**Hand-over after the customer visit: lift module for a pallet conveyor**

The customer sells pallet transfer lines to machine builders. They need a lift module for the end of a twin-belt pallet conveyor. It takes in one pallet at one level, moves it to the other and sends it out on the same side. Each machine builder fits it into his own line and writes his own control program. It must therefore arrive tested and plug into his cabinet, which holds the drives and controls and supplies 230 V AC and 24 V DC. There is no compressed air at the line's end.

Fixed by the line:
- Belt surfaces 620 and 370 mm above the floor; tracks 328 mm apart; 16 m/min.
- Its tracks end 3 to 5 mm from ours and may reach 20 mm into the module.
- Pallets 353 mm square, 30 kg with their load, standing up to 100 mm above the belts.

Targets:
- One pallet every 8 s, two shifts a day.
- Our belts level with the line's within 1 mm.
- Each point that stops a pallet withstands 420 N.
- The load stays up when power fails.
- No reaching in from above or from the three other sides, yet the pallet stays in view.
- At most 600 x 750 mm on the floor, 900 mm high and 80 kg.
- At most 480 W rated output.
- Dry assembly halls, 10 to 40 °C, some dust. EN ISO 12100 and EN 60204-1 apply.

Volume is 200 a year. Works cost should stay under €4,500, and any tooling must pay for itself in the first year.

We have the usual machine-building shop: welding, sheet metal, turning, milling, sawing, painting and assembly. Suppliers cover castings, forgings, mouldings, extrusions, gears, plating and catalogue parts.

# The design

### What the line asks of the lift

I allow 18 kg for everything that moves, 8 kg of carriage and arms and 10 kg of conveyor. With the pallet that is 48 kg. At 1.5 m/s² the lift force is 48 x (9.81 + 1.5) = 543 N.

At 250 mm/s a 250 mm stroke takes 1.2 s. Taking a pallet in at 16 m/min, with the last 31 mm at 60 mm/s, takes about 1.9 s. Sending it out takes 1.5 s. With two strokes the cycle is 5.8 s, which leaves 2.2 s for belt ramps and signals.

### One column behind the pallet

Two columns would share the load, but they need two synchronised screws and guides aligned across the frame. One column at the rear keeps the front clear. Its price is a tilting moment: the conveyor's centre lies 283 mm in front of the rails, so 543 N gives 154 N m. With blocks 120 mm apart on two rails, each block carries 154 / 0.12 / 2 = 640 N. Size 20 rail guides are rated above 10 kN.

Two solid arms, 73 x 15 mm in 6061, carry the conveyor.

### Screw, motor and their height

A cylinder is out, as there is no air. A toothed belt lifting directly over a 28-tooth pulley needs 543 N x 22.3 mm = 12.1 N m, so a 400 W servo would need a reducer of about 10:1. A 20 x 10 ball screw does without one: 1.27 N m x 2π / 0.010 m x 0.88 = 700 N continuous. The heights are taught in the control, which also serves the 1 mm level target.

A motor in line above the screw would end near 930 mm, over the height limit. I hang it beside the column, under the head plate, and join it to the screw with a 1:1 toothed belt. A jack screw sets that belt's tension.

An angular-contact pair at the top carries the screw; the lower bearing floats.

### Keeping rails and screw parallel

Rails screwed straight to extruded profiles would need shimming. One milled 6061 back plate instead has a shoulder for each rail and dowel holes for both bearing housings, all cut in one set-up. Two extruded uprights stiffen it from behind. The ball nut floats 0.3 mm each way in its bracket and is tightened last.

### Holding and overtravel

The screw can be driven backwards by the load. The static torque is 48 x 9.81 x 0.010 / 2π = 0.75 N m; the motor's brake holds 1.3 N m. Limit sensors trip 3 mm past each level. Polyurethane buffers catch the carriage 55 mm below the lower level and 40 mm above the upper one.

### Belt strands that end close to the line

Pallets must cross the gap without dipping, so the idler is small. With a 19 mm roller the belt's flat run ends 14.5 mm before the housing's end face. A roller as large as the 50 mm drive pulley would make that about 30 mm.

The belt returns inside the 40 x 68 mm beam. That section has to be extruded. At about €2,000, each die for a special section adds €10 to a module in the first year, less than milling the shape would, so it meets the tooling rule. A casting die for the four corner brackets, at perhaps €12,000, would add €15 to each of 800 brackets. They are milled from bar, as are the housings.

Side guides stand 355 mm apart and leave the pallet 2 mm.

### One motor for both belts

Two motors would have to be kept in step. One gearmotor drives a 10 mm hexagon shaft through both 32-tooth pulleys. At a belt friction of 0.25, 30 kg needs 74 N, or 1.9 N m at a radius of 25.5 mm. When the belts also slip under a stopped pallet, it is 3.75 N m. The 60 W gearmotor gives 4.6 N m at 100 rpm, and 100 rpm x 160 mm is 16 m/min. The shaft twists about 0.4° over the 328 mm between strands, which sets the rear belt back less than 0.2 mm.

### Bringing the pallet to rest

A full pallet at line speed carries 0.5 x 30 x 0.267² = 1.07 J. The belts' push adds 74 N x 0.007 m = 0.52 J. Each strand has a 3.5 J damper, so one alone is enough. A vertical light beam at the transfer gap serves both levels; once the pallet has cleared it, the belts slow to 60 mm/s.

The damper brackets are 5 mm S355, laser-cut and bent. At 420 N I estimate 337 MPa in them, close to the 355 MPa yield. That needs a load test.

### Frame and guards

Welded 80 x 40 x 3 steel tube weighs 5.2 kg/m. The 5.3 m of posts and heavy rails would come to 28 kg, twice the 14 kg of the slotted aluminium profile. It would also need machining wherever something is fitted. Slotted 6063 profiles are only sawn, drilled and tapped, and their slots take panels, column and sensors. Clear 4 mm polycarbonate closes the front, rear, left side and top. A floor of 1.5 mm sheet steel is screwed to the bottom rails from below; its 0.21 m² weigh 0.21 x 1.5 x 7.85 = 2.5 kg.

### Leads and plugs

Four leads move with the conveyor: motor power, Hall signals and two pallet sensors. They run in a 33 x 20 mm carrier. The thickest is 6.5 mm and needs five diameters, 32.5 mm; it bends at 33.5 mm. Servo power and encoder run in separate screened leads. Everything ends at five sockets behind a window in the rear panel.

### Building and servicing it

The column is built on the bench, lowered into the frame and screwed to the rear rails. Motor, carriage and covers follow. The conveyor, built separately, is set on the arms with four M6 screws. Sensors, carrier and wiring come next, sheet floor and panels last.

A pipe brings the ball nut's grease nipple towards the open side. Before anyone slackens the lift belt or reaches under the carriage, it must be lowered onto its buffers.

### Check against the brief

The model that follows still lacks the brake asked for under power failure, and it can't be released without it.

- **Levels, tracks and gap:** met; 620 and 370 mm, 328 mm apart. The line's tracks reach 5.5 to 7.5 mm into the frame.
- **Level within 1 mm under load:** to be tested.
- **Payload 30 kg:** the drive gives 700 N against 543 N and the guides have ample reserve; arms and joints to be tested under load.
- **Load height 100 mm:** met; 119 mm under the upper light-beam sensor.
- **8 s cycle:** 5.8 s calculated without belt ramps; to be tested.
- **420 N at each stop:** to be tested; the bracket's margin is thin.
- **Power failure:** missed if the lift belt breaks. The motor's brake holds 1.3 N m against 0.75 N m, but only through that belt, and there is no second brake, so a broken belt lets the carriage fall. The brake must sit on the ball screw instead of in the motor, with a switch that closes it when the belt breaks. Its torque, closing time and room have to be worked out; it may draw 480 - 400 - 60 - 5 = 15 W at most, and will add to the works cost.
- **Guarding and view:** met. The panels close three sides and the top and keep the pallet in view. The 65 mm under the frame would still let a hand in, so the sheet floor closes the frame from below. It is cut out around the foot plates and the column's tray, which hangs 8 mm lower; the widest gap left is 5.4 mm, at the tray's rear edge, where the floor's edge lies 2 mm behind and 5 mm above it. The nearest moving part, the ball screw's lower end, is over 80 mm higher.
- **Size:** met; 539 x 674 x 817 mm over feet, screw heads and sockets, without the builder's plugs.
- **Mass:** 24 + 20 + 8 + 10 = 62 kg was allowed for frame, column, carriage and conveyor. As drawn, the frame with feet and panels comes to about 32 kg and the sheet floor to 2.5 kg, which makes 72.5 kg. To be weighed.
- **Power:** met; the rated output of both motors with brake and sensors is 400 + 60 + 7 + 5 = 472 W. The draw from the supply is higher.
- **No air, connection by plugs:** met.
- **Arriving tested:** open; the test run for each module before delivery has yet to be laid down.
- **Two shifts, dust, temperature:** wipers and sealed thrust bearings are fitted; endurance to be tested.
- **Standards:** to be tested, with earth and stop functions. The risk assessment to EN ISO 12100 is still to be done. The open pallet side has no guard of its own, so we must ask the builders how their lines will keep hands out there.
- **Works cost:** not costed; parts, labour and the new brake must be added up against the €4,500 before release. Sawn profiles, parts milled from bar, and no casting or moulding tools serve it.

design.py (build123d, millimetres) builds the pieces and their assembly, and ends with product, the parts list, where each made piece names the folder of its shop programs. Its other words: bodies: what moves as one, the first standing still; joins: how the copies of a body hold; joints: a tree, each at 0 in the pose drawn; holds_by: the pair that keeps a setting, or hand, or load; stops: copies that meet at the end of a range; couples: gears, screws, belts and cables; cables: drawn only; order: each copy with the way it comes from, and how far; show: about six seconds of the product at work; slings: cloth or cord fast to two bodies; carries: the load of its use; yearly: how many are made in a year; spec: the ratings, loads, sizes and flows of such a product; drives: what moves each axis; tools: tool points with their payload; unit: two parts of one bought reducer or screw. Part 1 of 4:

FILE: design.py
"""Servo lift module of a twin-belt pallet conveyor, with its carriage at the upper level."""
import math
from functools import cache

from build123d import *


RIGHT, LEFT, REAR, FRONT, UP, DOWN = (1, 0, 0), (-1, 0, 0), (0, 1, 0), (0, -1, 0), (0, 0, 1), (0, 0, -1)
SIDES = (-1, 1)
CUT = Mode.SUBTRACT

# Screw holes: ISO 261 coarse threads, ISO 273 medium clearance, seats for ISO 4762 and ISO 10642 heads
PITCH = {3: 0.5, 4: 0.7, 5: 0.8, 6: 1, 8: 1.25, 10: 1.5, 12: 1.75}
CLEAR = {3: 3.4, 4: 4.5, 5: 5.5, 6: 6.6, 10: 11}
COUNTERBORE = {4: 8, 5: 10, 6: 11}
COUNTERSINK, HEAD_SINK, DRILL_POINT = {4: 9, 6: 13.5}, 6.5, 140
WASHER, LOCK_WASHER = (6.4, 12, 1.6), (4.3, 8, 0.5)  # bore, outside, thickness: ISO 7089 and DIN 6798
THREAD_DEPTH, LEAD_IN, PRESS, LIGHT_PRESS, BEARING_PRESS = 14, 0.5, 0.06, 0.02, 0.01

# Slotted profile: slot 8 on a grid of 40. A slot is given by its half outline, as (across, depth)
GRID, PROFILE_R, SKIN = 40, 3, 1.8
SLOT_W, LIP = 8.2, 4.5
FRAME_SLOT = [(SLOT_W / 2, LIP), (6.1, LIP), (6.1, SKIN), (11.3, SKIN), (11.3, 7.3), (7.1, 11.5)]
CORNER_VOID = 5.2
MIDDLE_VOID = [(11.5, 7.4), (7, 11.9), (7, 17.7)]
FACE_BAND_W, FACE_BAND_DEPTH = 15, 0.5
CORE_D, CORE_STAR_D, CORE_NOTCH_W, CORE_NOTCHES = 8.5, 14, 1.6, 8
NUT_L, NUT_W, NUT_NOSE_W, NUT_DEPTHS = 16, 12.6, 7.8, (1, 9)
ANCHOR_D, ANCHOR_SETBACK, ANCHOR_HOLE_DEPTH = 14, 23, 29
ANCHOR_PIN_D, ANCHOR_BARREL_Z, ANCHOR_SCREW_L, CONE_TIP_D = 7.8, (-8.5, 15), 12, 2
ANCHOR_SEAT_Z, ANCHOR_DRAW = -1, 0.8  # apex of the pin's 90 degree seat, and its offset from the screw

# Frame
WIDTH, DEPTH, HEIGHT, FRAME_Z = 525, 650, 745, 65
TOP_Z = FRAME_Z + HEIGHT
MID_Z = FRAME_Z + HEIGHT / 2
LOW_Z, HIGH_Z = FRAME_Z + GRID / 2, TOP_Z - GRID / 2
SLOT_X, SLOT_Y = (WIDTH - GRID) / 2, (DEPTH - GRID) / 2
BACK_Y, SIDE_RAIL_Y = DEPTH / 2 - 2 * GRID, GRID - DEPTH / 2
FRONT_L, REAR_L, SIDE_L, UPRIGHT_L = WIDTH - 4 * GRID, WIDTH - 2 * GRID, DEPTH - 3 * GRID, HEIGHT - 2 * GRID
SENSOR_UPRIGHT_X = 193
POST_THREAD = 27
FOOT_PLATE_X, FOOT_PLATE_Y, FOOT_PLATE_T = (-40, 85), (-20, 60), 12
FOOT_RAIL_SCREWS = [(70, 0), (70, GRID)]
FOOT_SOLE_D, FOOT_SOLE_T = 50, 3
FOOT_PAD = [(0, 1), (27, 1), (27, 12), (15, 25), (0, 25)]
FOOT_HEX, FOOT_HEX_TOP, FOOT_H = 17, 34, 88
# The sheet floor keeps 1.5 off the foot plates, and 2 off the column's tray and cover
FLOOR_HALF = [(136, -280, 3), (136, -243.5), (217, -243.5, 3), (217, 198.5, 3), (181, 198.5), (181, 280, 3)]
FLOOR_WINDOW = [(-79, 140), (143.5, 242.5)]
FLOOR_SCREWS = [(i * x, k * y) for x, y in ((WIDTH / 2 - 1.5 * GRID, 180), (120, DEPTH / 2 - 1.5 * GRID)) for i in SIDES for k in SIDES]

# Clear panels
PANEL_T, PANEL_R, PANEL_HOLE_D = 4, 5, 5.5
PANEL_ROWS = [(k - 1.5) * (HEIGHT - 90) / 3 for k in range(4)]
LID_SCREW_D, LID_PILOT_D, LID_HOLE_D = 3.5, 2.7, 5
LID_X, LID_Y, LID_RAIL_YS = SLOT_X + 9.5, SLOT_Y + 9.5, (-279, 0)
FRONT_PILOTS = [(FRONT_L / 2, SLOT_Y - LID_Y, GRID / 2)]
PLUG_L, PLUG_OFFSET, SLOT_PLUG_W, GLUE_GAP = 14, 3, 15, 0.1
SLOT_PLUG_Y = DEPTH / 2 - (LIP + FRAME_SLOT[-1][1]) / 2
LID_RAIL_SCREWS = [(0, -LID_Y)] + [(s * LID_X, y) for s in SIDES for y in LID_RAIL_YS]
LID_PLUG_SCREWS = [(s * x, y) for s in SIDES for x, y in (
    (LID_X, DEPTH / 2 - GRID - PLUG_OFFSET), (WIDTH / 2 - GRID - PLUG_OFFSET, -LID_Y), (SLOT_X, SLOT_PLUG_Y))]

# Lift axis
STROKE, LIMIT_TRIP = 250, 3
# From 500 mm/s the servo stops the loaded carriage in 10; the brake alone, once shut, in 38 downward and 10 upward
OVERTRAVEL_DOWN, OVERTRAVEL_UP = 55, 40
LIFT_RANGE = (-STROKE - OVERTRAVEL_DOWN, OVERTRAVEL_UP)
PAYLOAD = 30  # kg with the pallet
SCREW_D, SCREW_LEAD = 20, 10

# Column: x from its middle, y from the rear rails' front face, heights from the floor
COLUMN_X = 30.5
BACK_W, BACK_Z, WEB_T, PAD_T, PAD_X, PAD_START = 211, (66, 801), 6, 12, 73, 129
SHOULDER_T, LEDGE_Z, WEB_R = 15, (169, 177), 10.5
BACK_SCREW_XS = [(k - 1.5) * 61 for k in range(4)]
UPRIGHT_X, UPRIGHT_DEPTH, UPRIGHT_GAP = 83.5, 60, 0.5
UPRIGHT_VOID = [(7.8, 13.3), (13.1, 8), (13.1, 2), (18, 2), (18, UPRIGHT_DEPTH - 3)]
UPRIGHT_SCREW_ZS = (200, 380, 500, 680)
GUIDE_X, GUIDE_Z, GUIDE_L = 87, 150, 600
GUIDE_W, GUIDE_H, GUIDE_PITCH, GUIDE_END, GUIDE_SINK = 20, 17.5, 60, 20, 8.5  # size 20 profile rail, ISO 12090-1
GUIDE_HOLES = list(range(GUIDE_END, GUIDE_L, GUIDE_PITCH))
BLOCK_W, BLOCK_L, BLOCK_H, BLOCK_THREAD = 44, 77.5, 30, 6
BLOCK_HOLES = [(i * 16, k * 18) for i in SIDES for k in SIDES]
BLOCK_ZS = (515, 635)
AXIS_Y = -WEB_T - 28  # centre height of size 15 screw supports
BEARING_BORE, BEARING_D, BEARING_W, BEARING_RING, BEARING_SHOULDER = 15, 32, 9, 20.4, 28  # 6002 and 7002, ISO 15
SUPPORT_W, SUPPORT_Y, SUPPORT_H = 82, (-26, -WEB_T - AXIS_Y), 31
SUPPORT_SCREW_X, SUPPORT_SCREW_ZS, DOWEL_X, DOWEL_D, DOWEL_L = 24, (7, 24), 34, 6, 14
LOWER_Z, LOWER_BEARING_Z = 133, 150
UPPER_Z, UPPER_BEARING_Z = 706, 717
CAP_D, CAP_T, CAP_BORE, CAP_SPIGOT_D, CAP_SPIGOT_L, CAP_SCREW = 52, 6, 26, 31.9, 2.8, 15
COLLAR_L, COLLAR_BORE, LOCKNUT_H, CIRCLIP_GROOVE = 10, 15.1, 8, 14.3
COLLAR_Z = UPPER_BEARING_Z + 2 * BEARING_W
SCREW_THREAD_Z = (COLLAR_Z + COLLAR_L - 2, COLLAR_Z + COLLAR_L + LOCKNUT_H + 3)
SCREW_Z = LOWER_BEARING_Z - 4
SCREW_NECK_D = 13.6  # under the 13.92 minor diameter of the M15 x 1 locknut
BUFFER_D, BUFFER_L, BUFFER_STUD, BUFFER_X, BUFFER_Y = 16, 25, 10, 32, -18
HEAD_X, HEAD_FRONT, HEAD_Z, HEAD_T = (-199.5, 107.5), -98, 752, 12
HEAD_TOP = HEAD_Z + HEAD_T
HEAD_WINDOW, HEAD_HOLE_D = (68, 62), 30
SUPPORT_SCREWS = [(s * SUPPORT_SCREW_X, 0, foot + z) for foot in (UPPER_Z, LOWER_Z) for s in SIDES for z in SUPPORT_SCREW_ZS]
SUPPORT_DOWELS = [(s * DOWEL_X, 0, foot + SUPPORT_H / 2) for foot in (UPPER_Z, LOWER_Z) for s in SIDES]
HEAD_SCREWS = [(x, 0, HEAD_Z + HEAD_T / 2) for x in BACK_SCREW_XS]

# Servo with a 60 flange: pilot 50, four holes on a circle of 70, shaft 14 x 30
SERVO_W, SERVO_L, SERVO_Y = 60, 125, -48
SERVO_PILOT, SERVO_CIRCLE, SERVO_FLANGE_T, SERVO_SHAFT, SERVO_SHAFT_L = 50, 70, 8, 14, 30
SERVO_SCREW = SERVO_CIRCLE / 2 * math.sin(math.radians(45))
SERVO_PLUG_ZS, SERVO_PLUG_X, SERVO_PLUG_Y = (-48, -104), (-44, -30), (-12, 12)
LIFT_CENTRES = 155  # belt 450-5M
SERVO_X = -math.sqrt(LIFT_CENTRES**2 - (AXIS_Y - SERVO_Y) ** 2)
MOTOR_PLATE_X, MOTOR_PLATE_Y, MOTOR_PLATE_T, TENSION = (-40, 59), (-47, 40), 8, 2
MOTOR_PLATE_SCREWS = [(-26, -40), (10, -40), (47, -40), (47, 31)]
JACK_BLOCK, JACK_BLOCK_SCREW_Y, JACK_Y, JACK_Z, JACK_L = (12, 36, 10), 12, -60, 5, 20
JACK_TIP_X = SERVO_X + MOTOR_PLATE_X[1]
JACK_X = JACK_TIP_X + TENSION + 1 + JACK_BLOCK[0] / 2

# Pulleys for 5M belts, 15 wide: heights from the hub's end
TOOTH_PITCH, HTD_TEETH, HTD_GROOVE_W, HTD_GROOVE_DEPTH = 5, 28, 3.3, 2.2
HTD_D = round(HTD_TEETH * TOOTH_PITCH / math.pi - 1.14, 1)
HTD_BELT_W, HTD_BELT_T = 15, 1.7
HUB_D, HUB_SCREW_Z, HUB_SCREW_L, TEETH_Z, PULLEY_L = 28, 4, 5, (9.5, 26.5), 28
FLANGE_D, FLANGE_SEAT, FLANGE_T = 50, 35, 1.5
JOURNAL, KEY_L, KEY_Z = 12, 20, 10.5
KEYS = {12: (4, 2.5, 1.8), 14: (5, 3, 2.3)}  # DIN 6885: width, depth in the shaft, depth in the hub
LIFT_PULLEY_Z = HEAD_TOP + MOTOR_PLATE_T

# Hood, tray and column cover
SHEET, EAR_W, EAR_SLOT_X = 1.5, 22, 12.5
HOOD_H, HOOD_SIGHT_D, TRAY_Z, TRAY_H = 40, 5, 57, 38
HOOD_EAR_ZS, TRAY_EAR_ZS, EAR_SLOT_L, HOOD_NOTCH = (-4.5, -30), (9, 48), 12, (18, 8)
COVER_W, COVER_Z, COVER_FLANGE, COVER_FLANGE_Z = 166, (62, 796), 12.5, (111, 747)
COVER_SCREW_X, COVER_SCREW_ZS = 57.5, (80, 778)
CLINCH_D = 5.4

# Carriage
CARRIAGE_W, CARRIAGE_Z, CARRIAGE_T, CHEEK_T = 222, (476, 646), 20, 22
CHEEK_Y = -PAD_T - BLOCK_H
CARRIAGE_BACK = CHEEK_Y - CHEEK_T
CARRIAGE_FRONT = CARRIAGE_BACK - CARRIAGE_T
CHEEK_L, CHEEK_Z, CHEEK_SINK = 198, sum(BLOCK_ZS) / 2, 7
CHEEK_SCREWS = [(i * 13.5, z) for i in SIDES for z in (-12, 60)]
NUT_Z, NUT_BRACKET_W, NUT_BRACKET_H, NUT_BRACKET_REAR = 556, 66, 40, 23
NUT_FLOAT = 0.6  # the nut finds the screw's axis in the bracket's bore before its flange is tightened
NUT_BRACKET_SCREWS = [(i * 26, z) for i in SIDES for z in (8, 32)]
BALL_NUT_D, BALL_NUT_L, BALL_FLANGE_D, BALL_FLANGE_W, BALL_FLANGE_T, BALL_CIRCLE = 36, 54, 58, 44, 10, 47  # DIN 69051 form B
BALL_NUT_HOLES = [(s * BALL_CIRCLE / 2 * math.cos(math.radians(a)), BALL_CIRCLE / 2 * math.sin(math.radians(a)))
                  for s in SIDES for a in (-45, 0, 45)]
GREASE_PIPE_D, GREASE_PIPE_L, GREASE_THREAD, GREASE_GROOVE, GREASE_Z = 6, 150, 5, 8, NUT_Z - BALL_FLANGE_T / 2
LUG_W, LUG_T, LUG_H, LUG_NOTCH, LUG_SINK, LUG_POCKET = 84, 23, 25, (46, 14), 3, (96, 25.1)
LUG_ZS = (LOWER_Z + SUPPORT_H + BUFFER_L - LIFT_RANGE[0] + LUG_H / 2, UPPER_Z - BUFFER_L - LIFT_RANGE[1] - LUG_H / 2)
LUG_SCREWS = [(s * BUFFER_X, z) for s in SIDES for z in LUG_ZS]
CARRIAGE_SCREWS = ([(s * GUIDE_X + x, CHEEK_Z + z) for s in SIDES for x, z in CHEEK_SCREWS]
                   + [(x, NUT_Z + z) for x, z in NUT_BRACKET_SCREWS])
ARM_X, ARM_T, ARM_H, ARM_L, ARM_NOSE = 98, 15, 73, 412, (32, 43)
ARM_SCREW_ZS = (-10, -28, -63)
TIE, TIE_YS, TIE_Z = 30, (-332, -89), -54
TIE_SLOT = [(SLOT_W / 2, 2.2), (8.2, 2.2), (8.2, 5.4), (4.6, 9)]
TIE_L, PORT_D, PORT_THREAD = 2 * ARM_X - ARM_T, 5, 20
GUSSET, GUSSET_TOE, GUSSET_WALL, GUSSET_SCREW = 38, 8, 7, 22
GUSSET_GROOVES, GUSSET_GROOVE_W, GUSSET_GROOVE_END, GUSSET_GROOVE_DEPTH = (-14, -7, 0, 7, 14), 3, 25, 1

# Conveyor. A strand's sizes count from the drive shaft, on the belt's middle plane
SHAFT_X, SHAFT_Z, CONVEYOR_Y, GAUGE = -188.5, 575, -67, 328
BEAM_X, BEAM_Z, BEAM_L, BEAM_W, BEAM_H = 57.5, -25, 355, 40, 68
ARM_TOP = SHAFT_Z + BEAM_Z
BEAM_SLOT = [(SLOT_W / 2, LIP), (9, LIP), (9, 11)]
BEAM_SLOT_Z, BEAM_PORTS, CHANNEL_Z, CHANNEL_W = 34, (18, 34), 45, 27  # ports and channel
BEAM_VOID = [(10.8, 1.8), (18.2, 1.8), (18.2, 23.2), (5.5, 23.2), (5.5, 12.8), (10.8, 12.8)]
STRIP_Z, STRIP_W, STRIP_PLAY, STRIP_LEDGE = 56, 30, 0.3, 1.8
STRIP_Y = (CHANNEL_W / 2 - STRIP_W - STRIP_PLAY, CHANNEL_W / 2)
BEAM_LINE_Z, SIDE_GUIDE_H = 65, 9
RIB, RIB_PLAY = [(1, 0), (1.9, 5)], 0.15
GUIDE_MID = (CHANNEL_W + BEAM_W) / 4
BELT_W, BELT_T = 25, 2
T5_TEETH, T5_GROOVE = 32, (3.3, 1.6, 1.9)  # mouth, root, depth: DIN 7721-2
T5_D = round(T5_TEETH * TOOTH_PITCH / math.pi - 0.85, 1)
DRIVE_TEETH_W, DRIVE_SHOULDER_D, DRIVE_BEARING_Y, END_PLAY = 25.6, 19, 14.5, 0.2
DRIVE_HUB_D, DRIVE_HUB_END = BEARING_BORE + BEARING_PRESS, DRIVE_BEARING_Y + BEARING_W  # seats m5
HEX, HEX_PLAY, SHAFT_HOLE_D = 10, 0.1, 14
ROLLER_D, ROLLER_EDGE, ROLLER_SHOULDER = 19, 0.3, 11
ROLLER_BEARING_BORE, ROLLER_BEARING_D, ROLLER_BEARING_W, ROLLER_RING = 6, 13, 5, 8.2  # 686, ISO 15
AXLE_D, AXLE_L, AXLE_DEPTH = 4, 40, 7
SLEEVE_D, SLEEVE_BORE, SLEEVE_L, SLEEVE_SEAT = 8, AXLE_D + 0.1, CHANNEL_W - 0.1, ROLLER_BEARING_BORE - BEARING_PRESS
SLEEVE_WAIST = BELT_W - 2 * ROLLER_BEARING_W - END_PLAY
PIN_HOLE_D, ROLLER_BORE = AXLE_D - LIGHT_PRESS, ROLLER_BEARING_D - BEARING_PRESS
ROLLER_Z = BEAM_Z + BEAM_H - ROLLER_D / 2
IDLER_L, IDLER_WALL, IDLER_AXLE_X, IDLER_SLOT_R, IDLER_POCKET_R = 27, 2, 12.5, 2.6, 4.2  # the radii suit an end mill
IDLER_GAP = 1  # closed to slacken the belt, opened by the jack screws to tension it
IDLER_X = BEAM_X + BEAM_L + IDLER_GAP
IDLER_WEB_X, IDLER_GROOVE, IDLER_JACK_Y, IDLER_SCREW_L = 11, 3, 12, 12
GUIDE_PIN_D, GUIDE_PIN_L, GUIDE_PIN_STUD, GUIDE_PIN_PLAY, GUIDE_PIN_SLOT = 10, 20, 14, 0.04, 10.6
THRUST_W, THRUST_Z, THRUST_T, THRUST_PLAY = 29, (10.5, 41.5), 2, 0.5
GUIDE_PIN_DEPTH = THRUST_T + GUIDE_PIN_L + 1
LINER_PLAY = 1.2  # room for the polyethylene to grow
LINER_X, LINER_L = (BEAM_X + IDLER_X) / 2, IDLER_X - BEAM_X - LINER_PLAY
ROLLERS = {"idler": (IDLER_X + IDLER_AXLE_X, ROLLER_Z), "nose": (46.5, ROLLER_Z), "snub": (37.5, 11.5)}
HOUSING_Y, HOUSING_Z, HOUSING_BEVEL, HOUSING_WALL = 31, (-39, BEAM_Z + BEAM_H), 15, 6
HOUSING_TOP = HOUSING_Z[1] + SIDE_GUIDE_H
SHAFT_L = GAUGE + 2 * HOUSING_Y - 1
HOUSING_POCKET = [(-29, -29, 20), (20, -29, 10), (33, -20), (BEAM_X - HOUSING_WALL, -20, 6.5), (BEAM_X - HOUSING_WALL, 19),
                  (72, 19), (72, 58), (25, 58), (25, 39.5), (-29, 20, 20)]
HOUSING_SCREWS = [(-45, -31), (45, -31), (-45, 31)]  # beside the gear case
FRONT_HOUSING_SINK, REAR_COVER_SINK, ACCESS_D = 12, 10, 11
SEAM_X, SEAM_W, SEAM_DEPTH = (-50, 28), 3, 2
DISC_D, DISC_T, SPIGOT_L = 62, 2.5, 3
TUBE_D, TUBE_WALL, TUBE_SEAT, TUBE_PLAY, TUBE_END_PLAY = 20, 2, 3, 0.3, 1
CROSS_W, CROSS_CORE_D, CROSS_XS, CROSS_NOTCH, CROSS_NOTCH_DEPTH = 54, 13, (101, 356), (21, 42), 15
CROSS_L, CROSS_BOLT_X = GAUGE - BEAM_W, (CROSS_NOTCH_DEPTH - CROSS_W) / 2
T_BOLT_END = 35 - LIP
CROSS_VOID = [(8.5, 7.4), (13, 12), (13, 18.2), (25.2, 18.2), (25.2, 13), (19, 13), (13.7, 7.8)]

# Gear case, slotted plate and gearmotor
CASE_W, CASE_Z, CASE_T, CASE_FLOOR = 80, (-121, 27), 40, 5
CASE_ROOM, CASE_ROOM_R, CASE_NECK = (73, 75), 5.5, 49.6
CASE_SCREWS = [(i * 32, k * 19) for i in SIDES for k in SIDES]
GEAR_PLATE_T, GEAR_PLATE_Z, GEAR_TAB, GEAR_SLOT_L, GEAR_SLOT_DROP = 8, -133, (29, 5), 25, 5.5
GEAR_Z, GEAR_HOLE_D = -80, 18  # belt 300-5M
GEAR_SCREWS = [(i * 31, k * 31) for i in SIDES for k in SIDES]
GEARHEAD_L, GEARMOTOR_L, GEARMOTOR_W, GEAR_SHAFT_L, GEAR_THREAD, GEAR_PULLEY_GAP = 36, 111, 54, 35, 13, 8
CASE_Y = HOUSING_Y + GEAR_PLATE_T
CASE_BACK = CASE_Y + CASE_T
TUBE_L = GAUGE - HOUSING_Y - DISC_T - CASE_BACK + 2 * TUBE_SEAT - TUBE_END_PLAY

# Pallet stops; their brackets are bent from the cold-forming grade, S355MC
STOP_T, STOP_X, STOP_Z, STOP_REACH = 5, (-4, 29.5), (53, 75), -14
STOP_FOOT_R, STOP_SHOULDER_Z, STOP_RELIEF_R = 31, 29, 5
STOP_SCREWS = [(s * 17, z) for s in SIDES for z in (-16, 25)]
STOP_AXIS_Z, STOP_BUFFER_Y, STOP_SENSOR_Y, STOP_FACE_X = sum(STOP_Z) / 2, -6, 8, 57
DAMPER_L, DAMPER_STROKE, DAMPER_COLLAR_D, DAMPER_COLLAR_L, DAMPER_CAP_L = 46, 7, 11, 13, 4
DAMPER_PISTON_Z = (-19, -16)
PALLET_SENSOR_L, PALLET_SENSOR_GAP = 48, 1.5  # behind the damper's collar, where the pallet comes to rest
# A full pallet at full speed brings 1.07 J: with the belts' push, 265 N on one damper alone
STOP_FORCE = 420  # N that each stop is built for

# Sensor strip and its fittings
STRIP_X, STRIP_FRONT, STRIP_L = (151, 210), -30, 584
STRIP_FACE_X = STRIP_X[0] + SHEET
WINDOW_X, WINDOW_W, WINDOW_L, WINDOW_PITCH = 167, 13, 90, 223
STRIP_SLOT_L, STRIP_SLOT_PITCH = 22, 249
SENSOR_RAIL_Y, MOUNT_Y = -36, -16
TRACK_TONGUE_T = 4
TRACK = [(0, -6, 1), (0, 5.8), (-SHEET, 5.8), (-SHEET, 26), (-SHEET - TRACK_TONGUE_T, 26), (-SHEET - TRACK_TONGUE_T, 6), (-8.5, 6, 1), (-8.5, -6, 1)]
TRACK_SLOT = [(1.8, 1.5), (3, 1.5), (3, 6)]
MOUNT_ZS = [k * 133.5 for k in range(-2, 3)]
SENSOR_RAIL_SCREW_ZS = (-200, 200)
FORK_W, FORK_T, FORK_Y, FORK_GAP, FORK_SCREW_Z, FORK_TAB_T, FORK_SPACER = 13, 6.4, (-14, 8), 5, 9.5, 3, 12
LEVEL_Z = 438
LIMIT_Z = 550
FLAG_ZS, FLAG_H, FLAG_SCREW_Y, FLAG_SCREW_Z = (504, 581), 24, -12, 6
FLAG_STEM, FLAG_RIB, FLAG_TIP, LEVEL_TOE, LIMIT_TOE = 11, 8, 21, 4, 70
FLAG_REACH = STRIP_FACE_X + FORK_W / 2 - COLUMN_X - CARRIAGE_W / 2
BEAM_SENSOR_X, BRACKET_W, BRACKET_H, BRACKET_FOOT, BRACKET_T = 260, 54, 29, 29, 2
BRACKET_SCREW_Y, EYE_SCREW_Y, EYE_SCREW_Z, EYE_SIZE, EYE_Z = 19, 12.7, 19, (11, 31, 20), 10

# Cable carrier and trough
CARRIER_X, CARRIER_W, CARRIER_H, CARRIER_R, CARRIER_Z = -214.5, 33, 20, 32, 569
CARRIER_ENDS, CARRIER_TONGUE, CARRIER_TONGUE_T, CARRIER_SCREW_X = (520, 304), 20, 3, 9
CARRIER_FOLD, CARRIER_HINGE_T, CARRIER_SLIT = 22.5, 1.5, 2  # degrees at each hinge
TROUGH_W, TROUGH_H, TROUGH_Z, TROUGH_SPARE = 37, 14, (254, 700), (6, 635)
TROUGH_PLATE_X, TROUGH_PLATE_H, TROUGH_PLATE_T, TROUGH_PLATE_ZS = (-40, 18.5), 44, 6, (280, 673)
TROUGH_SLOT_Z, TROUGH_SCREW_Z, COMB_Z = 14, -10, 14
TROUGH_Y = BACK_Y - TROUGH_PLATE_T
CARRIER_OUT = CARRIER_R + CARRIER_H / 2
CARRIER_Y = TROUGH_Y - SHEET - CARRIER_OUT
CABLE_R = 33.5
TOW_SCREW_X, TOW_SCREW_Y = 22, 23

# Socket bracket: sizes from the foot of its rear face
INLET_AT, INLET_W, INLET_H, INLET_FOOT, INLET_SHELF = (-148, 322, FRAME_Z + GRID), 112, 96, 16, 38
INLET_TONGUE = (60, 66)
INLET_SCREWS = [(s * 20, BACK_Y + GRID / 2 - INLET_AT[1], BRACKET_T) for s in SIDES]
SOCKET_PITCH, SOCKET_ZS, SOCKET_WINDOW = 18, (24, 54), (104, 62)
SOCKET_D, SOCKET_L, SOCKET_SHELL_D, SOCKET_BACK = 20, 20, 16, 24
SOCKET_SPOTS = [((k - 2) * SOCKET_PITCH, 0, SOCKET_ZS[k % 2]) for k in range(5)]
JUNCTION, JUNCTION_Y, JUNCTION_SCREW_X = (100, 30, 18), -21, 44
JUNCTION_PORTS = [((1.5 - k) * 18, s * 8, JUNCTION[2]) for k in range(4) for s in (1, -1)]
PLUG_THREAD, SENSOR_PLUG_L, MOTOR_PLUG_L = 6, 26, 35
MOTOR_PORTS = [(-14, s * 10, -GEARMOTOR_L) for s in (1, -1)]
INLET_EARTH, FRAME_EARTH = (-46, 0, 78), (-205, BACK_Y + GRID / 2, FRAME_Z + GRID)
EARTH_WASHER, EARTH_LUG_T, EARTH_LUG_L, EARTH_BARREL_D = (4.3, 14, 1), 0.8, 15, 4


# ---------------------------------------------------------------- features


def at(point, way=UP, along=None):
    """A place whose z axis points along `way`, and whose x axis along `along`."""
    return Plane(origin=point, x_dir=along or (REAR if way[0] else RIGHT), z_dir=way).location


def on(way, points):
    """Places on a face that looks along `way`."""
    return Locations(*[at(point, way) for point in points])


def both(size):
    return (-size / 2, size / 2)


def block(xs, ys, zs, mode=Mode.ADD):
    with Locations((sum(xs) / 2, sum(ys) / 2, sum(zs) / 2)):
        Box(*(abs(b - a) for a, b in (xs, ys, zs)), mode=mode)


def disc(d, z0, z1, mode=Mode.ADD):
    with Locations((0, 0, (z0 + z1) / 2)):
        Cylinder(d / 2, abs(z1 - z0), mode=mode)


def cone(d0, d1, z0, z1, mode=Mode.ADD):
    with Locations((0, 0, (z0 + z1) / 2)):
        Cone(d0 / 2, d1 / 2, z1 - z0, mode=mode)


def drill(d, depth, blind=False):
    disc(d, -depth, 0, CUT)
    if blind:
        cone(0, d, -depth - d / 2 / math.tan(math.radians(DRILL_POINT / 2)), -depth, CUT)


def tap(size, depth):
    """A blind thread, drilled three pitches deeper."""
    drill(size - PITCH[size], depth + 3 * PITCH[size], blind=True)
    drill(size, depth)


def counterbore(size, depth, sink=HEAD_SINK):
    drill(CLEAR[size], depth)
    drill(COUNTERBORE[size], sink)


def countersink(size, depth):
    drill(CLEAR[size], depth)
    cone(0, COUNTERSINK[size], -COUNTERSINK[size] / 2, 0, CUT)


def ream(d, depth):
    """A blind pin hole."""
    drill(round(d) - 0.2, depth + 1, blind=True)
    drill(d, depth)


def seat(d, depth):
    """A bore with a lead-in."""
    drill(d, depth)
    cone(d, d + 2 * LEAD_IN, -LEAD_IN, 0, CUT)


def outline(points):
    """A polygon; a corner's third number is its radius."""
    with BuildSketch() as sketch:
        corners = [p[:2] for p in points]
        area = sum(a[0] * b[1] - a[1] * b[0] for a, b in zip(corners, corners[1:] + corners[:1]))
        Polygon(*(corners if area > 0 else corners[::-1]), align=None)
        for x, y, radius in (p for p in points if len(p) == 3 and p[2]):
            fillet(sketch.vertices().sort_by_distance((x, y, 0))[0], radius)
    return sketch.sketch


def symmetric(half):
    return half + [(-p[0], *p[1:]) for p in reversed(half)]


def oblong(xs, ys, radius=0):
    return outline([(x, y, radius) for x, y in ((xs[0], ys[0]), (xs[1], ys[0]), (xs[1], ys[1]), (xs[0], ys[1]))])


def slots(points, length, width, angle=0):
    with BuildSketch() as sketch:
        with Locations(*points):
            SlotOverall(length, width, rotation=angle)
    return sketch.sketch


def hexagon(flats):
    with BuildSketch() as sketch:
        RegularPolygon(flats / 2, 6, major_radius=False)
    return sketch.sketch


def folded(path, t):
    """The section of a sheet along a middle line with square bends; the inside radius is one thickness."""
    ways = [(Vector(b) - Vector(a)).normalized() for a, b in zip(path, path[1:])]
    flanks = {1: [], -1: []}
    for point, before, after in zip(path, [Vector()] + ways, ways + [Vector()]):
        turn, lead = round(before.cross(after).Z), (before + after) * (t / 2)
        for s, flank in flanks.items():
            flank.append((point[0] - s * lead.Y, point[1] + s * lead.X, abs(turn) * (t if turn == s else 2 * t)))
    return outline(flanks[-1] + flanks[1][::-1])


def along_x(sketch, xs, mode=Mode.ADD):
    extrude(Plane.YZ.offset(min(xs)) * sketch, abs(xs[1] - xs[0]), dir=RIGHT, mode=mode)


def along_y(sketch, ys, mode=Mode.ADD):
    extrude(Plane.XZ.offset(-min(ys)) * sketch, abs(ys[1] - ys[0]), dir=REAR, mode=mode)


def along_z(sketch, zs, mode=Mode.ADD):
    extrude(Plane.XY.offset(min(zs)) * sketch, abs(zs[1] - zs[0]), dir=UP, mode=mode)


def spin(profile, mode=Mode.ADD):
    """Revolves a profile of (radius, z) about the z axis."""
    revolve(Plane.XZ * outline(profile), Axis.Z, mode=mode)


# ---------------------------------------------------------------- frame


def cut_slots(half, mouths):
    """T-slots at (x, y, angle); at angle 0 the slot opens toward -y."""
    slot = outline(symmetric([(half[0][0], -1), *half]))
    with Locations(*[Location((x, y, 0), angle) for x, y, angle in mouths]):
        add(slot, mode=CUT)


def cores(cells):
    return [(k - (cells - 1) / 2) * GRID for k in range(cells)]


@cache
def frame_section(cells):
    """The 40 x 40 or 40 x 80 profile with its star-shaped cores."""
    width = cells * GRID
    with BuildSketch() as section:
        RectangleRounded(width, GRID, PROFILE_R)
        cut_slots(FRAME_SLOT, [(x, s * GRID / 2, 90 + s * 90) for x in cores(cells) for s in SIDES]
                  + [(s * width / 2, 0, s * 90) for s in SIDES])
        with GridLocations(width - 2 * SKIN - CORNER_VOID, GRID - 2 * SKIN - CORNER_VOID, 2, 2):
            Rectangle(CORNER_VOID, CORNER_VOID, mode=CUT)
        with Locations(*[(x, 0) for x in cores(cells)]):
            Circle(CORE_D / 2, mode=CUT)
            with PolarLocations(0, CORE_NOTCHES // 2, start_angle=180 / CORE_NOTCHES, angular_range=180):
                SlotOverall(CORE_STAR_D, CORE_NOTCH_W, mode=CUT)
        if cells == 2:
            add(outline(symmetric([(x, -y) for x, y in reversed(MIDDLE_VOID)] + MIDDLE_VOID)), mode=CUT)
            with GridLocations(0, GRID, 1, 2):
                Rectangle(FACE_BAND_W, 2 * FACE_BAND_DEPTH, mode=CUT)
    return section.sketch


def frame_rail(cells, length, pilots=()):
    """A rail along x, drilled from above for an anchor connector at both ends of each core."""
    with BuildPart() as rail:
        along_x(frame_section(cells), (0, length))
        with on(UP, [(x, y, GRID / 2) for x in (ANCHOR_SETBACK, length - ANCHOR_SETBACK) for y in cores(cells)]):
            drill(ANCHOR_D, ANCHOR_HOLE_DEPTH)
        if pilots:
            with on(UP, pilots):
                drill(LID_PILOT_D, LIP)
    return rail.part


def lid_pilots(side):
    return [(y - SIDE_RAIL_Y, side * (SLOT_X - LID_X), GRID / 2) for y in LID_RAIL_YS]


def make_post():
    """The foot plate's screws hold in the lands between the cores' flutes, over 2.3 diameters."""
    with BuildPart() as post:
        along_z(frame_section(2), (0, HEIGHT))
        with on(DOWN, [(x, 0, 0) for x in cores(2)]):
            drill(10, POST_THREAD)
    return post.part


def make_front_top_rail():
    return frame_rail(1, FRONT_L, FRONT_PILOTS)


def make_left_top_rail():
    return frame_rail(1, SIDE_L, lid_pilots(-1))


def make_right_top_rail():
    return mirror(make_left_top_rail(), Plane.XZ)


def make_rear_rail():
    return frame_rail(2, REAR_L)


def make_front_bottom_rail():
    return frame_rail(2, FRONT_L)


def make_side_bottom_rail():
    return frame_rail(2, SIDE_L)


def make_sensor_upright():
    return frame_rail(1, UPRIGHT_L)


def make_foot_plate():
    with BuildPart() as plate:
        along_z(oblong(FOOT_PLATE_X, FOOT_PLATE_Y, PROFILE_R), both(FOOT_PLATE_T))
        Hole(12 / 2)
        with Locations(*[(x, 0) for x in cores(2)]):
            Hole(CLEAR[10] / 2)
        with Locations(*FOOT_RAIL_SCREWS):
            Hole(CLEAR[6] / 2)
    return plate.part


def make_sheet_floor():
    """Closes the frame from below; the column's tray hangs through its window."""
    with BuildPart() as sheet:
        along_z(outline(symmetric(FLOOR_HALF)), (-SHEET, 0))
        along_z(oblong(*FLOOR_WINDOW), (-SHEET, 0), CUT)
        with on(DOWN, [(x, y, -SHEET) for x, y in FLOOR_SCREWS]):
            drill(CLEAR[4], SHEET)
    return sheet.part


def panel_holes(width):
    """Four screws in each outer post slot, then three along the top and the bottom."""
    edge = (width - GRID) / 2
    return ([(s * edge, z) for s in SIDES for z in PANEL_ROWS]
            + [(k * (edge - GRID), s * (HIGH_Z - MID_Z)) for k in (-1, 0, 1) for s in SIDES])


def panel(width, height, holes, hole_d=PANEL_HOLE_D, window=None):
    with BuildPart() as pane:
        with BuildSketch():
            RectangleRounded(width, height, PANEL_R)
            with Locations(*holes):
                Circle(hole_d / 2, mode=CUT)
            if window:
                with Locations(window):
                    RectangleRounded(*SOCKET_WINDOW, PANEL_R, mode=CUT)
        extrude(amount=PANEL_T)
    return pane.part


def make_front_panel():
    return panel(WIDTH, HEIGHT, panel_holes(WIDTH))


def make_rear_panel():
    # The window gives the line's plugs their way to the sockets
    return panel(WIDTH, HEIGHT, panel_holes(WIDTH), window=(-INLET_AT[0], INLET_AT[2] + sum(SOCKET_ZS) / 2 - MID_Z))


def make_left_panel():
    return panel(DEPTH, HEIGHT, panel_holes(DEPTH))


def make_top_panel():
    return panel(WIDTH, DEPTH, LID_RAIL_SCREWS + LID_PLUG_SCREWS, LID_HOLE_D)


def plug(width, depth, pilot):
    """Bonded with epoxy into a void of that size in a post's end, for a screw of the top panel."""
    with BuildPart() as insert:
        along_z(oblong(both(width - 2 * GLUE_GAP), both(depth - 2 * GLUE_GAP), 1), (-PLUG_L, 0))
        with on(UP, [pilot]):
            drill(LID_PILOT_D, PLUG_L)
    return insert.part


def make_post_plug():
    x, y = MIDDLE_VOID[-1]
    return plug(2 * x, 2 * y, (PLUG_OFFSET, SLOT_Y - LID_Y, 0))


def make_slot_plug():
    return plug(SLOT_PLUG_W, FRAME_SLOT[-1][1] - LIP, (0, 0, 0))


# ---------------------------------------------------------------- column


def web_fields():
    """Where the back plate is thin: above the ledge and below it."""
    side, low, high = BACK_W / 2 + 15, BACK_Z[0] - 15, BACK_Z[1] + 15
    return [outline(symmetric([(PAD_X, LEDGE_Z[1], WEB_R), (PAD_X, HEAD_Z), (side, HEAD_Z, WEB_R), (side, high, WEB_R)])),
            outline(symmetric([(side, low, WEB_R), (side, PAD_START, WEB_R), (PAD_X, PAD_START, 6), (PAD_X, LEDGE_Z[0], WEB_R)]))]


def rail_seat(side):
    return oblong((side * (GUIDE_X - GUIDE_W / 2), side * (BACK_W / 2 + 2)), (PAD_START - 15, HEAD_Z + 15), WEB_R)


def make_back_plate():
    """Each guide rail lies against a shoulder on its raised seat; dowels set the ball screw's housings parallel to them."""
    with BuildPart() as plate:
        block(both(BACK_W), (-SHOULDER_T, 0), (0, BACK_Z[1] - BACK_Z[0]))
        for field in web_fields():
            along_y(Pos(0, -BACK_Z[0]) * field, (-SHOULDER_T, -WEB_T), CUT)
        for s in SIDES:
            along_y(Pos(0, -BACK_Z[0]) * rail_seat(s), (-SHOULDER_T, -PAD_T), CUT)
        with Locations((0, 0, -BACK_Z[0])):
            with on(FRONT, [(s * GUIDE_X, -PAD_T, GUIDE_Z + z) for s in SIDES for z in GUIDE_HOLES]):
                drill(5, PAD_T)
            with on(FRONT, [(s * UPRIGHT_X, -PAD_T, z) for s in SIDES for z in UPRIGHT_SCREW_ZS]):
                counterbore(6, PAD_T)
            with on(FRONT, [(x, -WEB_T, z) for x in BACK_SCREW_XS for z in (LOW_Z, HIGH_Z)]):
                countersink(6, WEB_T)
            with on(REAR, HEAD_SCREWS):
                countersink(6, WEB_T)
            with on(REAR, SUPPORT_SCREWS):
                drill(CLEAR[6], WEB_T)
            with on(REAR, SUPPORT_DOWELS):
                drill(DOWEL_D + LIGHT_PRESS, WEB_T)
    return plate.part


def upright_section():
    with BuildSketch() as section:
        add(oblong(both(GRID), (0, UPRIGHT_DEPTH), PROFILE_R))
        cut_slots(FRAME_SLOT, [(0, 0, 0)])
        add(outline(symmetric(UPRIGHT_VOID)), mode=CUT)
    return section.sketch


def make_column_upright():
    with BuildPart() as upright:
        along_z(upright_section(), (0, UPRIGHT_L - UPRIGHT_GAP))
    return upright.part


def head_window():
    return Pos(SERVO_X, SERVO_Y) * oblong(both(HEAD_WINDOW[0]), both(HEAD_WINDOW[1]), 6.5)


def make_head_plate():
    with BuildPart() as plate:
        block(HEAD_X, (HEAD_FRONT, -WEB_T), (0, HEAD_T))
        along_z(head_window(), (0, HEAD_T), CUT)
        with on(UP, [(0, AXIS_Y, HEAD_T)]):
            drill(HEAD_HOLE_D, HEAD_T)
        with on(UP, [(SERVO_X + x, SERVO_Y + y, HEAD_T) for x, y in MOTOR_PLATE_SCREWS]):
            drill(6, HEAD_T)
        with on(UP, [(JACK_X, JACK_Y + s * JACK_BLOCK_SCREW_Y, HEAD_T) for s in SIDES]):
            drill(5, HEAD_T)
        with on(REAR, [(x, -WEB_T, HEAD_T / 2) for x in BACK_SCREW_XS]):
            tap(6, THREAD_DEPTH)
    return plate.part


def motor_plate_slots():
    return slots(MOTOR_PLATE_SCREWS, CLEAR[6] + 2 * TENSION, CLEAR[6])


def make_motor_plate():
    """Slides on the head plate to tension the lift belt."""
    with BuildPart() as plate:
        along_z(oblong(MOTOR_PLATE_X, MOTOR_PLATE_Y, 3), (0, MOTOR_PLATE_T))
        along_z(motor_plate_slots(), (0, MOTOR_PLATE_T), CUT)
        with on(DOWN, [(0, 0, 0)]):
            seat(SERVO_PILOT, MOTOR_PLATE_T)
        with GridLocations(2 * SERVO_SCREW, 2 * SERVO_SCREW, 2, 2):
            Hole(5 / 2)
    return plate.part


def make_tension_block():
    """Its jack screw pushes the motor plate away from the ball screw, and backs it against the belt's pull."""
    length, width, height = JACK_BLOCK
    with BuildPart() as jack:
        block(both(length), both(width), (0, height))
        with on(UP, [(0, s * JACK_BLOCK_SCREW_Y, height) for s in SIDES]):
            drill(CLEAR[5], height)
        with on(RIGHT, [(length / 2, 0, JACK_Z)]):
            drill(5, length)
    return jack.part


def support_block(way, z):
    """A bearing housing before it is bored; its buffers stand on the face at z."""
    block(both(SUPPORT_W), SUPPORT_Y, (0, SUPPORT_H))
    with on(way, [(s * BUFFER_X, BUFFER_Y, z) for s in SIDES]):
        tap(6, BUFFER_STUD + 2)
    with on(REAR, [(s * SUPPORT_SCREW_X, SUPPORT_Y[1], height) for s in SIDES for height in SUPPORT_SCREW_ZS]):
        tap(6, 12)
    with on(REAR, [(s * DOWEL_X, SUPPORT_Y[1], SUPPORT_H / 2) for s in SIDES]):
        ream(DOWEL_D - LIGHT_PRESS, DOWEL_L - WEB_T)


def make_upper_bearing_housing():
    """The ball screw hangs from the shoulder in this bore."""
    with BuildPart() as housing:
        support_block(DOWN, 0)
        with on(UP, [(0, 0, SUPPORT_H)]):
            drill(BEARING_SHOULDER, SUPPORT_H)
            seat(BEARING_D, UPPER_Z + SUPPORT_H - UPPER_BEARING_Z)
        with on(UP, [(i * CAP_SCREW, k * CAP_SCREW, SUPPORT_H) for i in SIDES for k in SIDES]):
            tap(4, 8)
    return housing.part


def make_lower_bearing_housing():
    """The lower bearing floats in a plain bore."""
    with BuildPart() as housing:
        support_block(UP, SUPPORT_H)
        with on(UP, [(0, 0, SUPPORT_H)]):
            seat(BEARING_D, SUPPORT_H)
    return housing.part


def make_bearing_cap():
    """Its spigot clamps the outer rings; its flange stays clear of the housing."""
    with BuildPart() as cap:
        disc(CAP_D, CAP_SPIGOT_L, CAP_SPIGOT_L + CAP_T)
        disc(CAP_SPIGOT_D, 0, CAP_SPIGOT_L)
        chamfer(cap.edges().sort_by(Axis.Z)[0], LEAD_IN)
        Hole(CAP_BORE / 2)
        with GridLocations(2 * CAP_SCREW, 2 * CAP_SCREW, 2, 2):
            Hole(CLEAR[4] / 2)
    return cap.part


def ring(bore, outside, height):
    with BuildPart() as sleeve:
        disc(outside, 0, height)
        Hole(bore / 2)
    return sleeve.part


def make_bearing_collar():
    return ring(COLLAR_BORE, SCREW_D, COLLAR_L)


@cache
def htd_section():
    """Toothed bar for 5M belts; the grooves of ISO 13050 have straight flanks here"""
    with BuildSketch() as section:
        Circle(HTD_D / 2)
        with PolarLocations(HTD_D / 2, HTD_TEETH):
            SlotOverall(2 * HTD_GROOVE_DEPTH, HTD_GROOVE_W, mode=CUT)
    return section.sketch


def htd_pulley(bore=None, flanged=False):
    """With a keyed bore, or else a hexagon; a set screw in the hub bears on the key or on a flat."""
    with BuildPart() as pulley:
        along_z(htd_section(), TEETH_Z)
        disc(HUB_D, 0, TEETH_Z[0])
        if flanged:
            disc(FLANGE_SEAT + PRESS, TEETH_Z[0] - FLANGE_T, PULLEY_L)
        if bore:
            width, _, depth = KEYS[bore]
            with on(DOWN, [(0, 0, 0)]):
                seat(bore, PULLEY_L)
            block((0, bore / 2 + depth), both(width), (0, PULLEY_L), CUT)
        else:
            along_z(Rot(Z=90) * hexagon(HEX + HEX_PLAY), (0, PULLEY_L), CUT)
        with on(RIGHT, [(HUB_D / 2, 0, HUB_SCREW_Z)]):
            drill(4, HUB_D / 2)
    return pulley.part


def make_servo_pulley():
    return htd_pulley(SERVO_SHAFT)


def make_flanged_pulley():
    return htd_pulley(JOURNAL, flanged=True)


def make_shaft_pulley():
    return htd_pulley()


def make_pulley_flange():
    return ring(FLANGE_SEAT, FLANGE_D, FLANGE_T)


def pan(xs, height, ear_zs, slot_z, holes, notch=None):
    """A sheet pan, open to the rear, with a slotted ear on each side wall. Its floor is at z = 0; `height` has a sign."""
    s, half, bend = math.copysign(1, height), SHEET / 2, 2 * SHEET
    left, right = xs[0] + half, xs[1] - half
    with BuildPart() as sheet:
        along_y(folded([(left, height), (left, s * half), (right, s * half), (right, height)], SHEET),
                (HEAD_FRONT + bend, -bend - SHEET))
        along_x(folded([(HEAD_FRONT + half, height), (HEAD_FRONT + half, s * half), (-bend - SHEET, s * half)], SHEET),
                (xs[0] + bend, xs[1] - bend))
        block(xs, (HEAD_FRONT, HEAD_FRONT + SHEET), (s * bend, height))
        root = (ear_zs[0], s * min(abs(ear_zs[1]), abs(height)))
        for side, x, edge in zip(SIDES, (left, right), xs):
            block((x - half, x + half), (HEAD_FRONT + SHEET + 0.5, -bend - SHEET), (s * bend, height))
            along_z(folded([(x, -EAR_W), (x, -half), (edge + side * bend, -half)], SHEET), root)
            along_y(outline([(edge + side * SHEET, ear_zs[0]), (edge + side * EAR_W, ear_zs[0], 4),
                             (edge + side * EAR_W, ear_zs[1], 4), (edge + side * SHEET, ear_zs[1])]), (-SHEET, 0))
            along_y(Pos(edge + side * EAR_SLOT_X, slot_z) * oblong(both(CLEAR[6]), both(EAR_SLOT_L), 1), (-SHEET, 0), CUT)
        if notch:
            block(xs, (-notch[0], 0), (height, height - s * notch[1]), CUT)
        for x, z, d in holes:
            with on(FRONT, [(x, HEAD_FRONT, z)]):
                drill(d, SHEET)
    return sheet.part


def make_hood():
    top = HEAD_TOP + HOOD_H
    z = COVER_SCREW_ZS[1] - top
    holes = [(s * COVER_SCREW_X, z, CLINCH_D) for s in SIDES] + [(SERVO_X, z, HOOD_SIGHT_D)]
    return pan(HEAD_X, -HOOD_H, HOOD_EAR_ZS, HIGH_Z - top, holes, HOOD_NOTCH)


def make_foot_tray():
    holes = [(s * COVER_SCREW_X, COVER_SCREW_ZS[0] - TRAY_Z, CLINCH_D) for s in SIDES]
    return pan((-HEAD_X[1], HEAD_X[1]), TRAY_H, TRAY_EAR_ZS, LOW_Z - TRAY_Z, holes)

def make_column_cover():
    x, y, z0 = (COVER_W - SHEET) / 2, -SHEET / 2, COVER_Z[0]
    low, high = (z - z0 for z in COVER_FLANGE_Z)
    with BuildPart() as cover:
        along_y(oblong(both(COVER_W), (0, COVER_Z[1] - z0), 3), (-SHEET, 0))
        for s in SIDES:
            block((s * (COVER_W / 2 - 3 * SHEET), s * COVER_W), (-SHEET, 0), (low - 2, high + 2), CUT)
        along_z(folded([(-x, COVER_FLANGE - SHEET), (-x, y), (x, y), (x, COVER_FLANGE - SHEET)], SHEET), (low, high))
        along_y(slots([(s * COVER_SCREW_X, z - z0) for s in SIDES for z in COVER_SCREW_ZS], 10, 5, 90), (-SHEET, 0), CUT)
    return cover.part


def make_sensor_strip():
    """The origin lies on the right face of its side web."""
    half = SHEET / 2
    with BuildPart() as strip:
        along_z(folded([(-half, STRIP_FRONT), (-half, -half), (STRIP_X[1] - STRIP_FACE_X, -half)], SHEET), both(STRIP_L))
        fillet(strip.edges().filter_by(Axis.Y).group_by(Axis.X)[-1], 4)
        along_y(slots([(WINDOW_X - STRIP_FACE_X, k * WINDOW_PITCH) for k in (-1, 0, 1)], WINDOW_L, WINDOW_W, 90), (-SHEET, 0), CUT)
        along_y(slots([(SENSOR_UPRIGHT_X - STRIP_FACE_X, k * STRIP_SLOT_PITCH) for k in (-1, 0, 1)], STRIP_SLOT_L, 5), (-SHEET, 0), CUT)
        with on(RIGHT, [(0, MOUNT_Y, z) for z in (*MOUNT_ZS, *SENSOR_RAIL_SCREW_ZS)]):
            drill(CLEAR[3], SHEET)
    return strip.part


def sensor_track_section():
    """A track for M3 square nuts, with a tongue that lies behind the strip's web."""
    with BuildSketch() as section:
        add(outline(TRACK))
        cut_slots(TRACK_SLOT, [(0, 0, 90)])
    return section.sketch


def make_sensor_track():
    with BuildPart() as track:
        along_z(sensor_track_section(), both(STRIP_L))
        with on(RIGHT, [(-SHEET, MOUNT_Y - SENSOR_RAIL_Y, z) for z in (*MOUNT_ZS, *SENSOR_RAIL_SCREW_ZS)]):
            drill(3, TRACK_TONGUE_T)
    return track.part


def make_sensor_spacer():
    with BuildPart() as spacer:
        along_x(oblong(both(8), both(2 * FORK_SCREW_Z + 9), 2), (0, FORK_SPACER))
        with on(RIGHT, [(FORK_SPACER, 0, s * FORK_SCREW_Z) for s in SIDES]):
            drill(CLEAR[3], FORK_SPACER)
    return spacer.part


def make_carrier_trough():
    x, y, z0 = (TROUGH_W - SHEET) / 2, -SHEET / 2, TROUGH_Z[0]
    rows = [middle + z for middle in TROUGH_PLATE_ZS for z in (TROUGH_SCREW_Z, COMB_Z)]
    with BuildPart() as trough:
        along_z(folded([(-x, -TROUGH_H), (-x, y), (x, y), (x, -TROUGH_H)], SHEET), (0, TROUGH_Z[1] - z0))
        with on(REAR, [(s * CARRIER_SCREW_X, 0, z - z0) for s in SIDES for z in rows]):
            drill(CLEAR[4], SHEET)
        with on(REAR, [(s * TROUGH_SPARE[0], 0, TROUGH_SPARE[1] - z0) for s in SIDES]):
            drill(CLEAR[3], SHEET)
    return trough.part


def make_trough_plate():
    with BuildPart() as plate:
        along_y(oblong(TROUGH_PLATE_X, both(TROUGH_PLATE_H), 3), (0, TROUGH_PLATE_T))
        along_y(slots([(-SLOT_X - CARRIER_X, s * TROUGH_SLOT_Z) for s in SIDES], 15, 5), (0, TROUGH_PLATE_T), CUT)
        with on(FRONT, [(s * CARRIER_SCREW_X, 0, z) for s in SIDES for z in (TROUGH_SCREW_Z, COMB_Z)]):
            drill(4, TROUGH_PLATE_T)
    return plate.part


def make_light_beam_bracket():
    half = BRACKET_T / 2
    with BuildPart() as bracket:
        along_y(folded([(-BRACKET_FOOT, half), (-half, half), (-half, BRACKET_H)], BRACKET_T), both(BRACKET_W))
        fillet(bracket.edges().filter_by(Axis.X).group_by(Axis.Z)[-1] + bracket.edges().filter_by(Axis.Z).group_by(Axis.X)[0], 3)
        along_z(slots([(SLOT_X - BEAM_SENSOR_X, 0)], 2 * BRACKET_SCREW_Y + 6, CLEAR[4], 90), (0, BRACKET_T), CUT)
        along_x(slots([(s * EYE_SCREW_Y, EYE_SCREW_Z) for s in SIDES], 9, CLEAR[3], 90), (-BRACKET_T, 0), CUT)
    return bracket.part


def make_socket_bracket():
    """Holds the five sockets behind the rear panel's window, and the sensor hub on its shelf."""
    half = BRACKET_T / 2
    with BuildPart() as bracket:
        along_x(folded([(-INLET_FOOT, half), (-half, half), (-half, INLET_H - half), (-INLET_SHELF, INLET_H - half)], BRACKET_T), both(INLET_W))
        along_z(oblong(both(INLET_TONGUE[0]), (-INLET_TONGUE[1], -INLET_FOOT / 2), 3), (0, BRACKET_T))
        for way, points, d in ((UP, INLET_SCREWS, CLEAR[4]), (REAR, SOCKET_SPOTS, SOCKET_D + 0.3), (REAR, [INLET_EARTH], CLEAR[4]),
                               (UP, [(s * JUNCTION_SCREW_X, JUNCTION_Y, INLET_H) for s in SIDES], CLINCH_D)):
            with on(way, points):
                drill(d, BRACKET_T)
    return bracket.part


# ---------------------------------------------------------------- carriage


def lug_pocket(z):
    return Pos(0, z - CARRIAGE_Z[0]) * oblong(both(LUG_POCKET[0]), both(LUG_POCKET[1]), 5.5)


def make_carriage_plate():
    """The origin is the middle of its lower rear edge."""
    with BuildPart() as plate:
        with Locations((0, 0, -CARRIAGE_Z[0])):
            block(both(CARRIAGE_W), (-CARRIAGE_T, 0), CARRIAGE_Z)
            with on(FRONT, [(x, -CARRIAGE_T, z) for x, z in CARRIAGE_SCREWS + LUG_SCREWS]):
                counterbore(6, CARRIAGE_T)
            with on(REAR, [(s * ARM_X, 0, ARM_TOP + z) for s in SIDES for z in ARM_SCREW_ZS]):
                counterbore(6, CARRIAGE_T)
            with on(RIGHT, [(CARRIAGE_W / 2, FLAG_SCREW_Y, z + s * FLAG_SCREW_Z) for z in FLAG_ZS for s in SIDES]):
                tap(4, 8)
        for z in LUG_ZS:
            along_y(lug_pocket(z), (-LUG_SINK, 0), CUT)
    return plate.part


def cheek_block_screws():
    return [(x, -CHEEK_T, middle - CHEEK_Z + z) for middle in BLOCK_ZS for x, z in BLOCK_HOLES]


def make_side_cheek():
    """Joins the two guide blocks of one rail, and sets the carriage plate off the ball nut."""
    with BuildPart() as cheek:
        block(both(BLOCK_W), (-CHEEK_T, 0), both(CHEEK_L))
        with Locations((0, -CHEEK_T, GREASE_Z - CHEEK_Z)):
            block(both(BLOCK_W), (0, GREASE_GROOVE), both(GREASE_GROOVE), CUT)  # the grease pipe's way
        with on(FRONT, cheek_block_screws()):
            counterbore(5, CHEEK_T, CHEEK_SINK)
        with on(FRONT, [(x, -CHEEK_T, z) for x, z in CHEEK_SCREWS]):
            tap(6, THREAD_DEPTH)
    return cheek.part


def make_nut_bracket():
    face = CARRIAGE_BACK - AXIS_Y
    with BuildPart() as bracket:
        block(both(NUT_BRACKET_W), (face, NUT_BRACKET_REAR), (0, NUT_BRACKET_H))
        with on(DOWN, [(0, 0, 0)]):
            seat(BALL_NUT_D + NUT_FLOAT, NUT_BRACKET_H)
        with on(DOWN, [(x, y, 0) for x, y in BALL_NUT_HOLES]):
            tap(6, 12)
        with on(FRONT, [(x, face, z) for x, z in NUT_BRACKET_SCREWS]):
            tap(6, THREAD_DEPTH)
    return bracket.part


def make_stop_lug():
    """Let into the carriage plate; its prongs meet a pair of buffers, and a key reaches the ball nut's screws between them."""
    gap, floor = LUG_NOTCH[0] / 2, LUG_T - LUG_NOTCH[1]
    with BuildPart() as lug:
        along_z(outline(symmetric([(LUG_W / 2, 0), (LUG_W / 2, LUG_T), (gap, LUG_T), (gap, floor, 6.5)])), both(LUG_H))
        with on(FRONT, [(s * BUFFER_X, 0, 0) for s in SIDES]):
            tap(6, 17)
    return lug.part


def make_right_arm():
    """The origin is the middle of its upper rear edge."""
    root = BACK_Y + CARRIAGE_FRONT
    with BuildPart() as arm:
        along_x(outline([(0, 0), (-ARM_L, 0), (-ARM_L, ARM_NOSE[1] - ARM_H), (ARM_NOSE[0] - ARM_L, -ARM_H), (0, -ARM_H)]), both(ARM_T))
        with on(REAR, [(0, 0, z) for z in ARM_SCREW_ZS]):
            tap(6, THREAD_DEPTH)
        with on(RIGHT, [(ARM_T / 2, CONVEYOR_Y + s * GAUGE / 2 - root, -GUSSET_SCREW) for s in SIDES]):
            drill(6, ARM_T)
        with on(RIGHT, [(ARM_T / 2, y, TIE_Z) for y in TIE_YS]):
            counterbore(6, ARM_T)
    return arm.part


def make_left_arm():
    return mirror(make_right_arm(), Plane.YZ)


def tie_section():
    with BuildSketch() as section:
        RectangleRounded(TIE, TIE, 2)
        cut_slots(TIE_SLOT, [(0, s * TIE / 2, 90 + s * 90) for s in SIDES] + [(s * TIE / 2, 0, s * 90) for s in SIDES])
        Circle(PORT_D / 2, mode=CUT)
        with GridLocations(TIE - 7, TIE - 7, 2, 2):
            Rectangle(3.5, 3.5, mode=CUT)
    return section.sketch


def make_arm_tie():
    with BuildPart() as tie:
        along_x(tie_section(), both(TIE_L))
        for s in SIDES:
            with on((s, 0, 0), [(s * TIE_L / 2, 0, 0)]):
                drill(6, PORT_THREAD)
    return tie.part


def gusset_outline():
    return outline([(0, 0), (GUSSET, 0), (GUSSET, -GUSSET_TOE), (GUSSET_TOE, -GUSSET), (0, -GUSSET)])


def gusset_pocket():
    return oblong((GUSSET_WALL, GUSSET + 15), both(GUSSET - 2 * GUSSET_WALL), 5.5)


def gusset_grooves():
    """Both ends, as (x, z), of each groove; they run square to the slanted edge."""
    c = math.cos(math.radians(45))
    return [[(c * (run + offset), c * (offset - run)) for run in (abs(offset) - 5, GUSSET_GROOVE_END)] for offset in GUSSET_GROOVES]
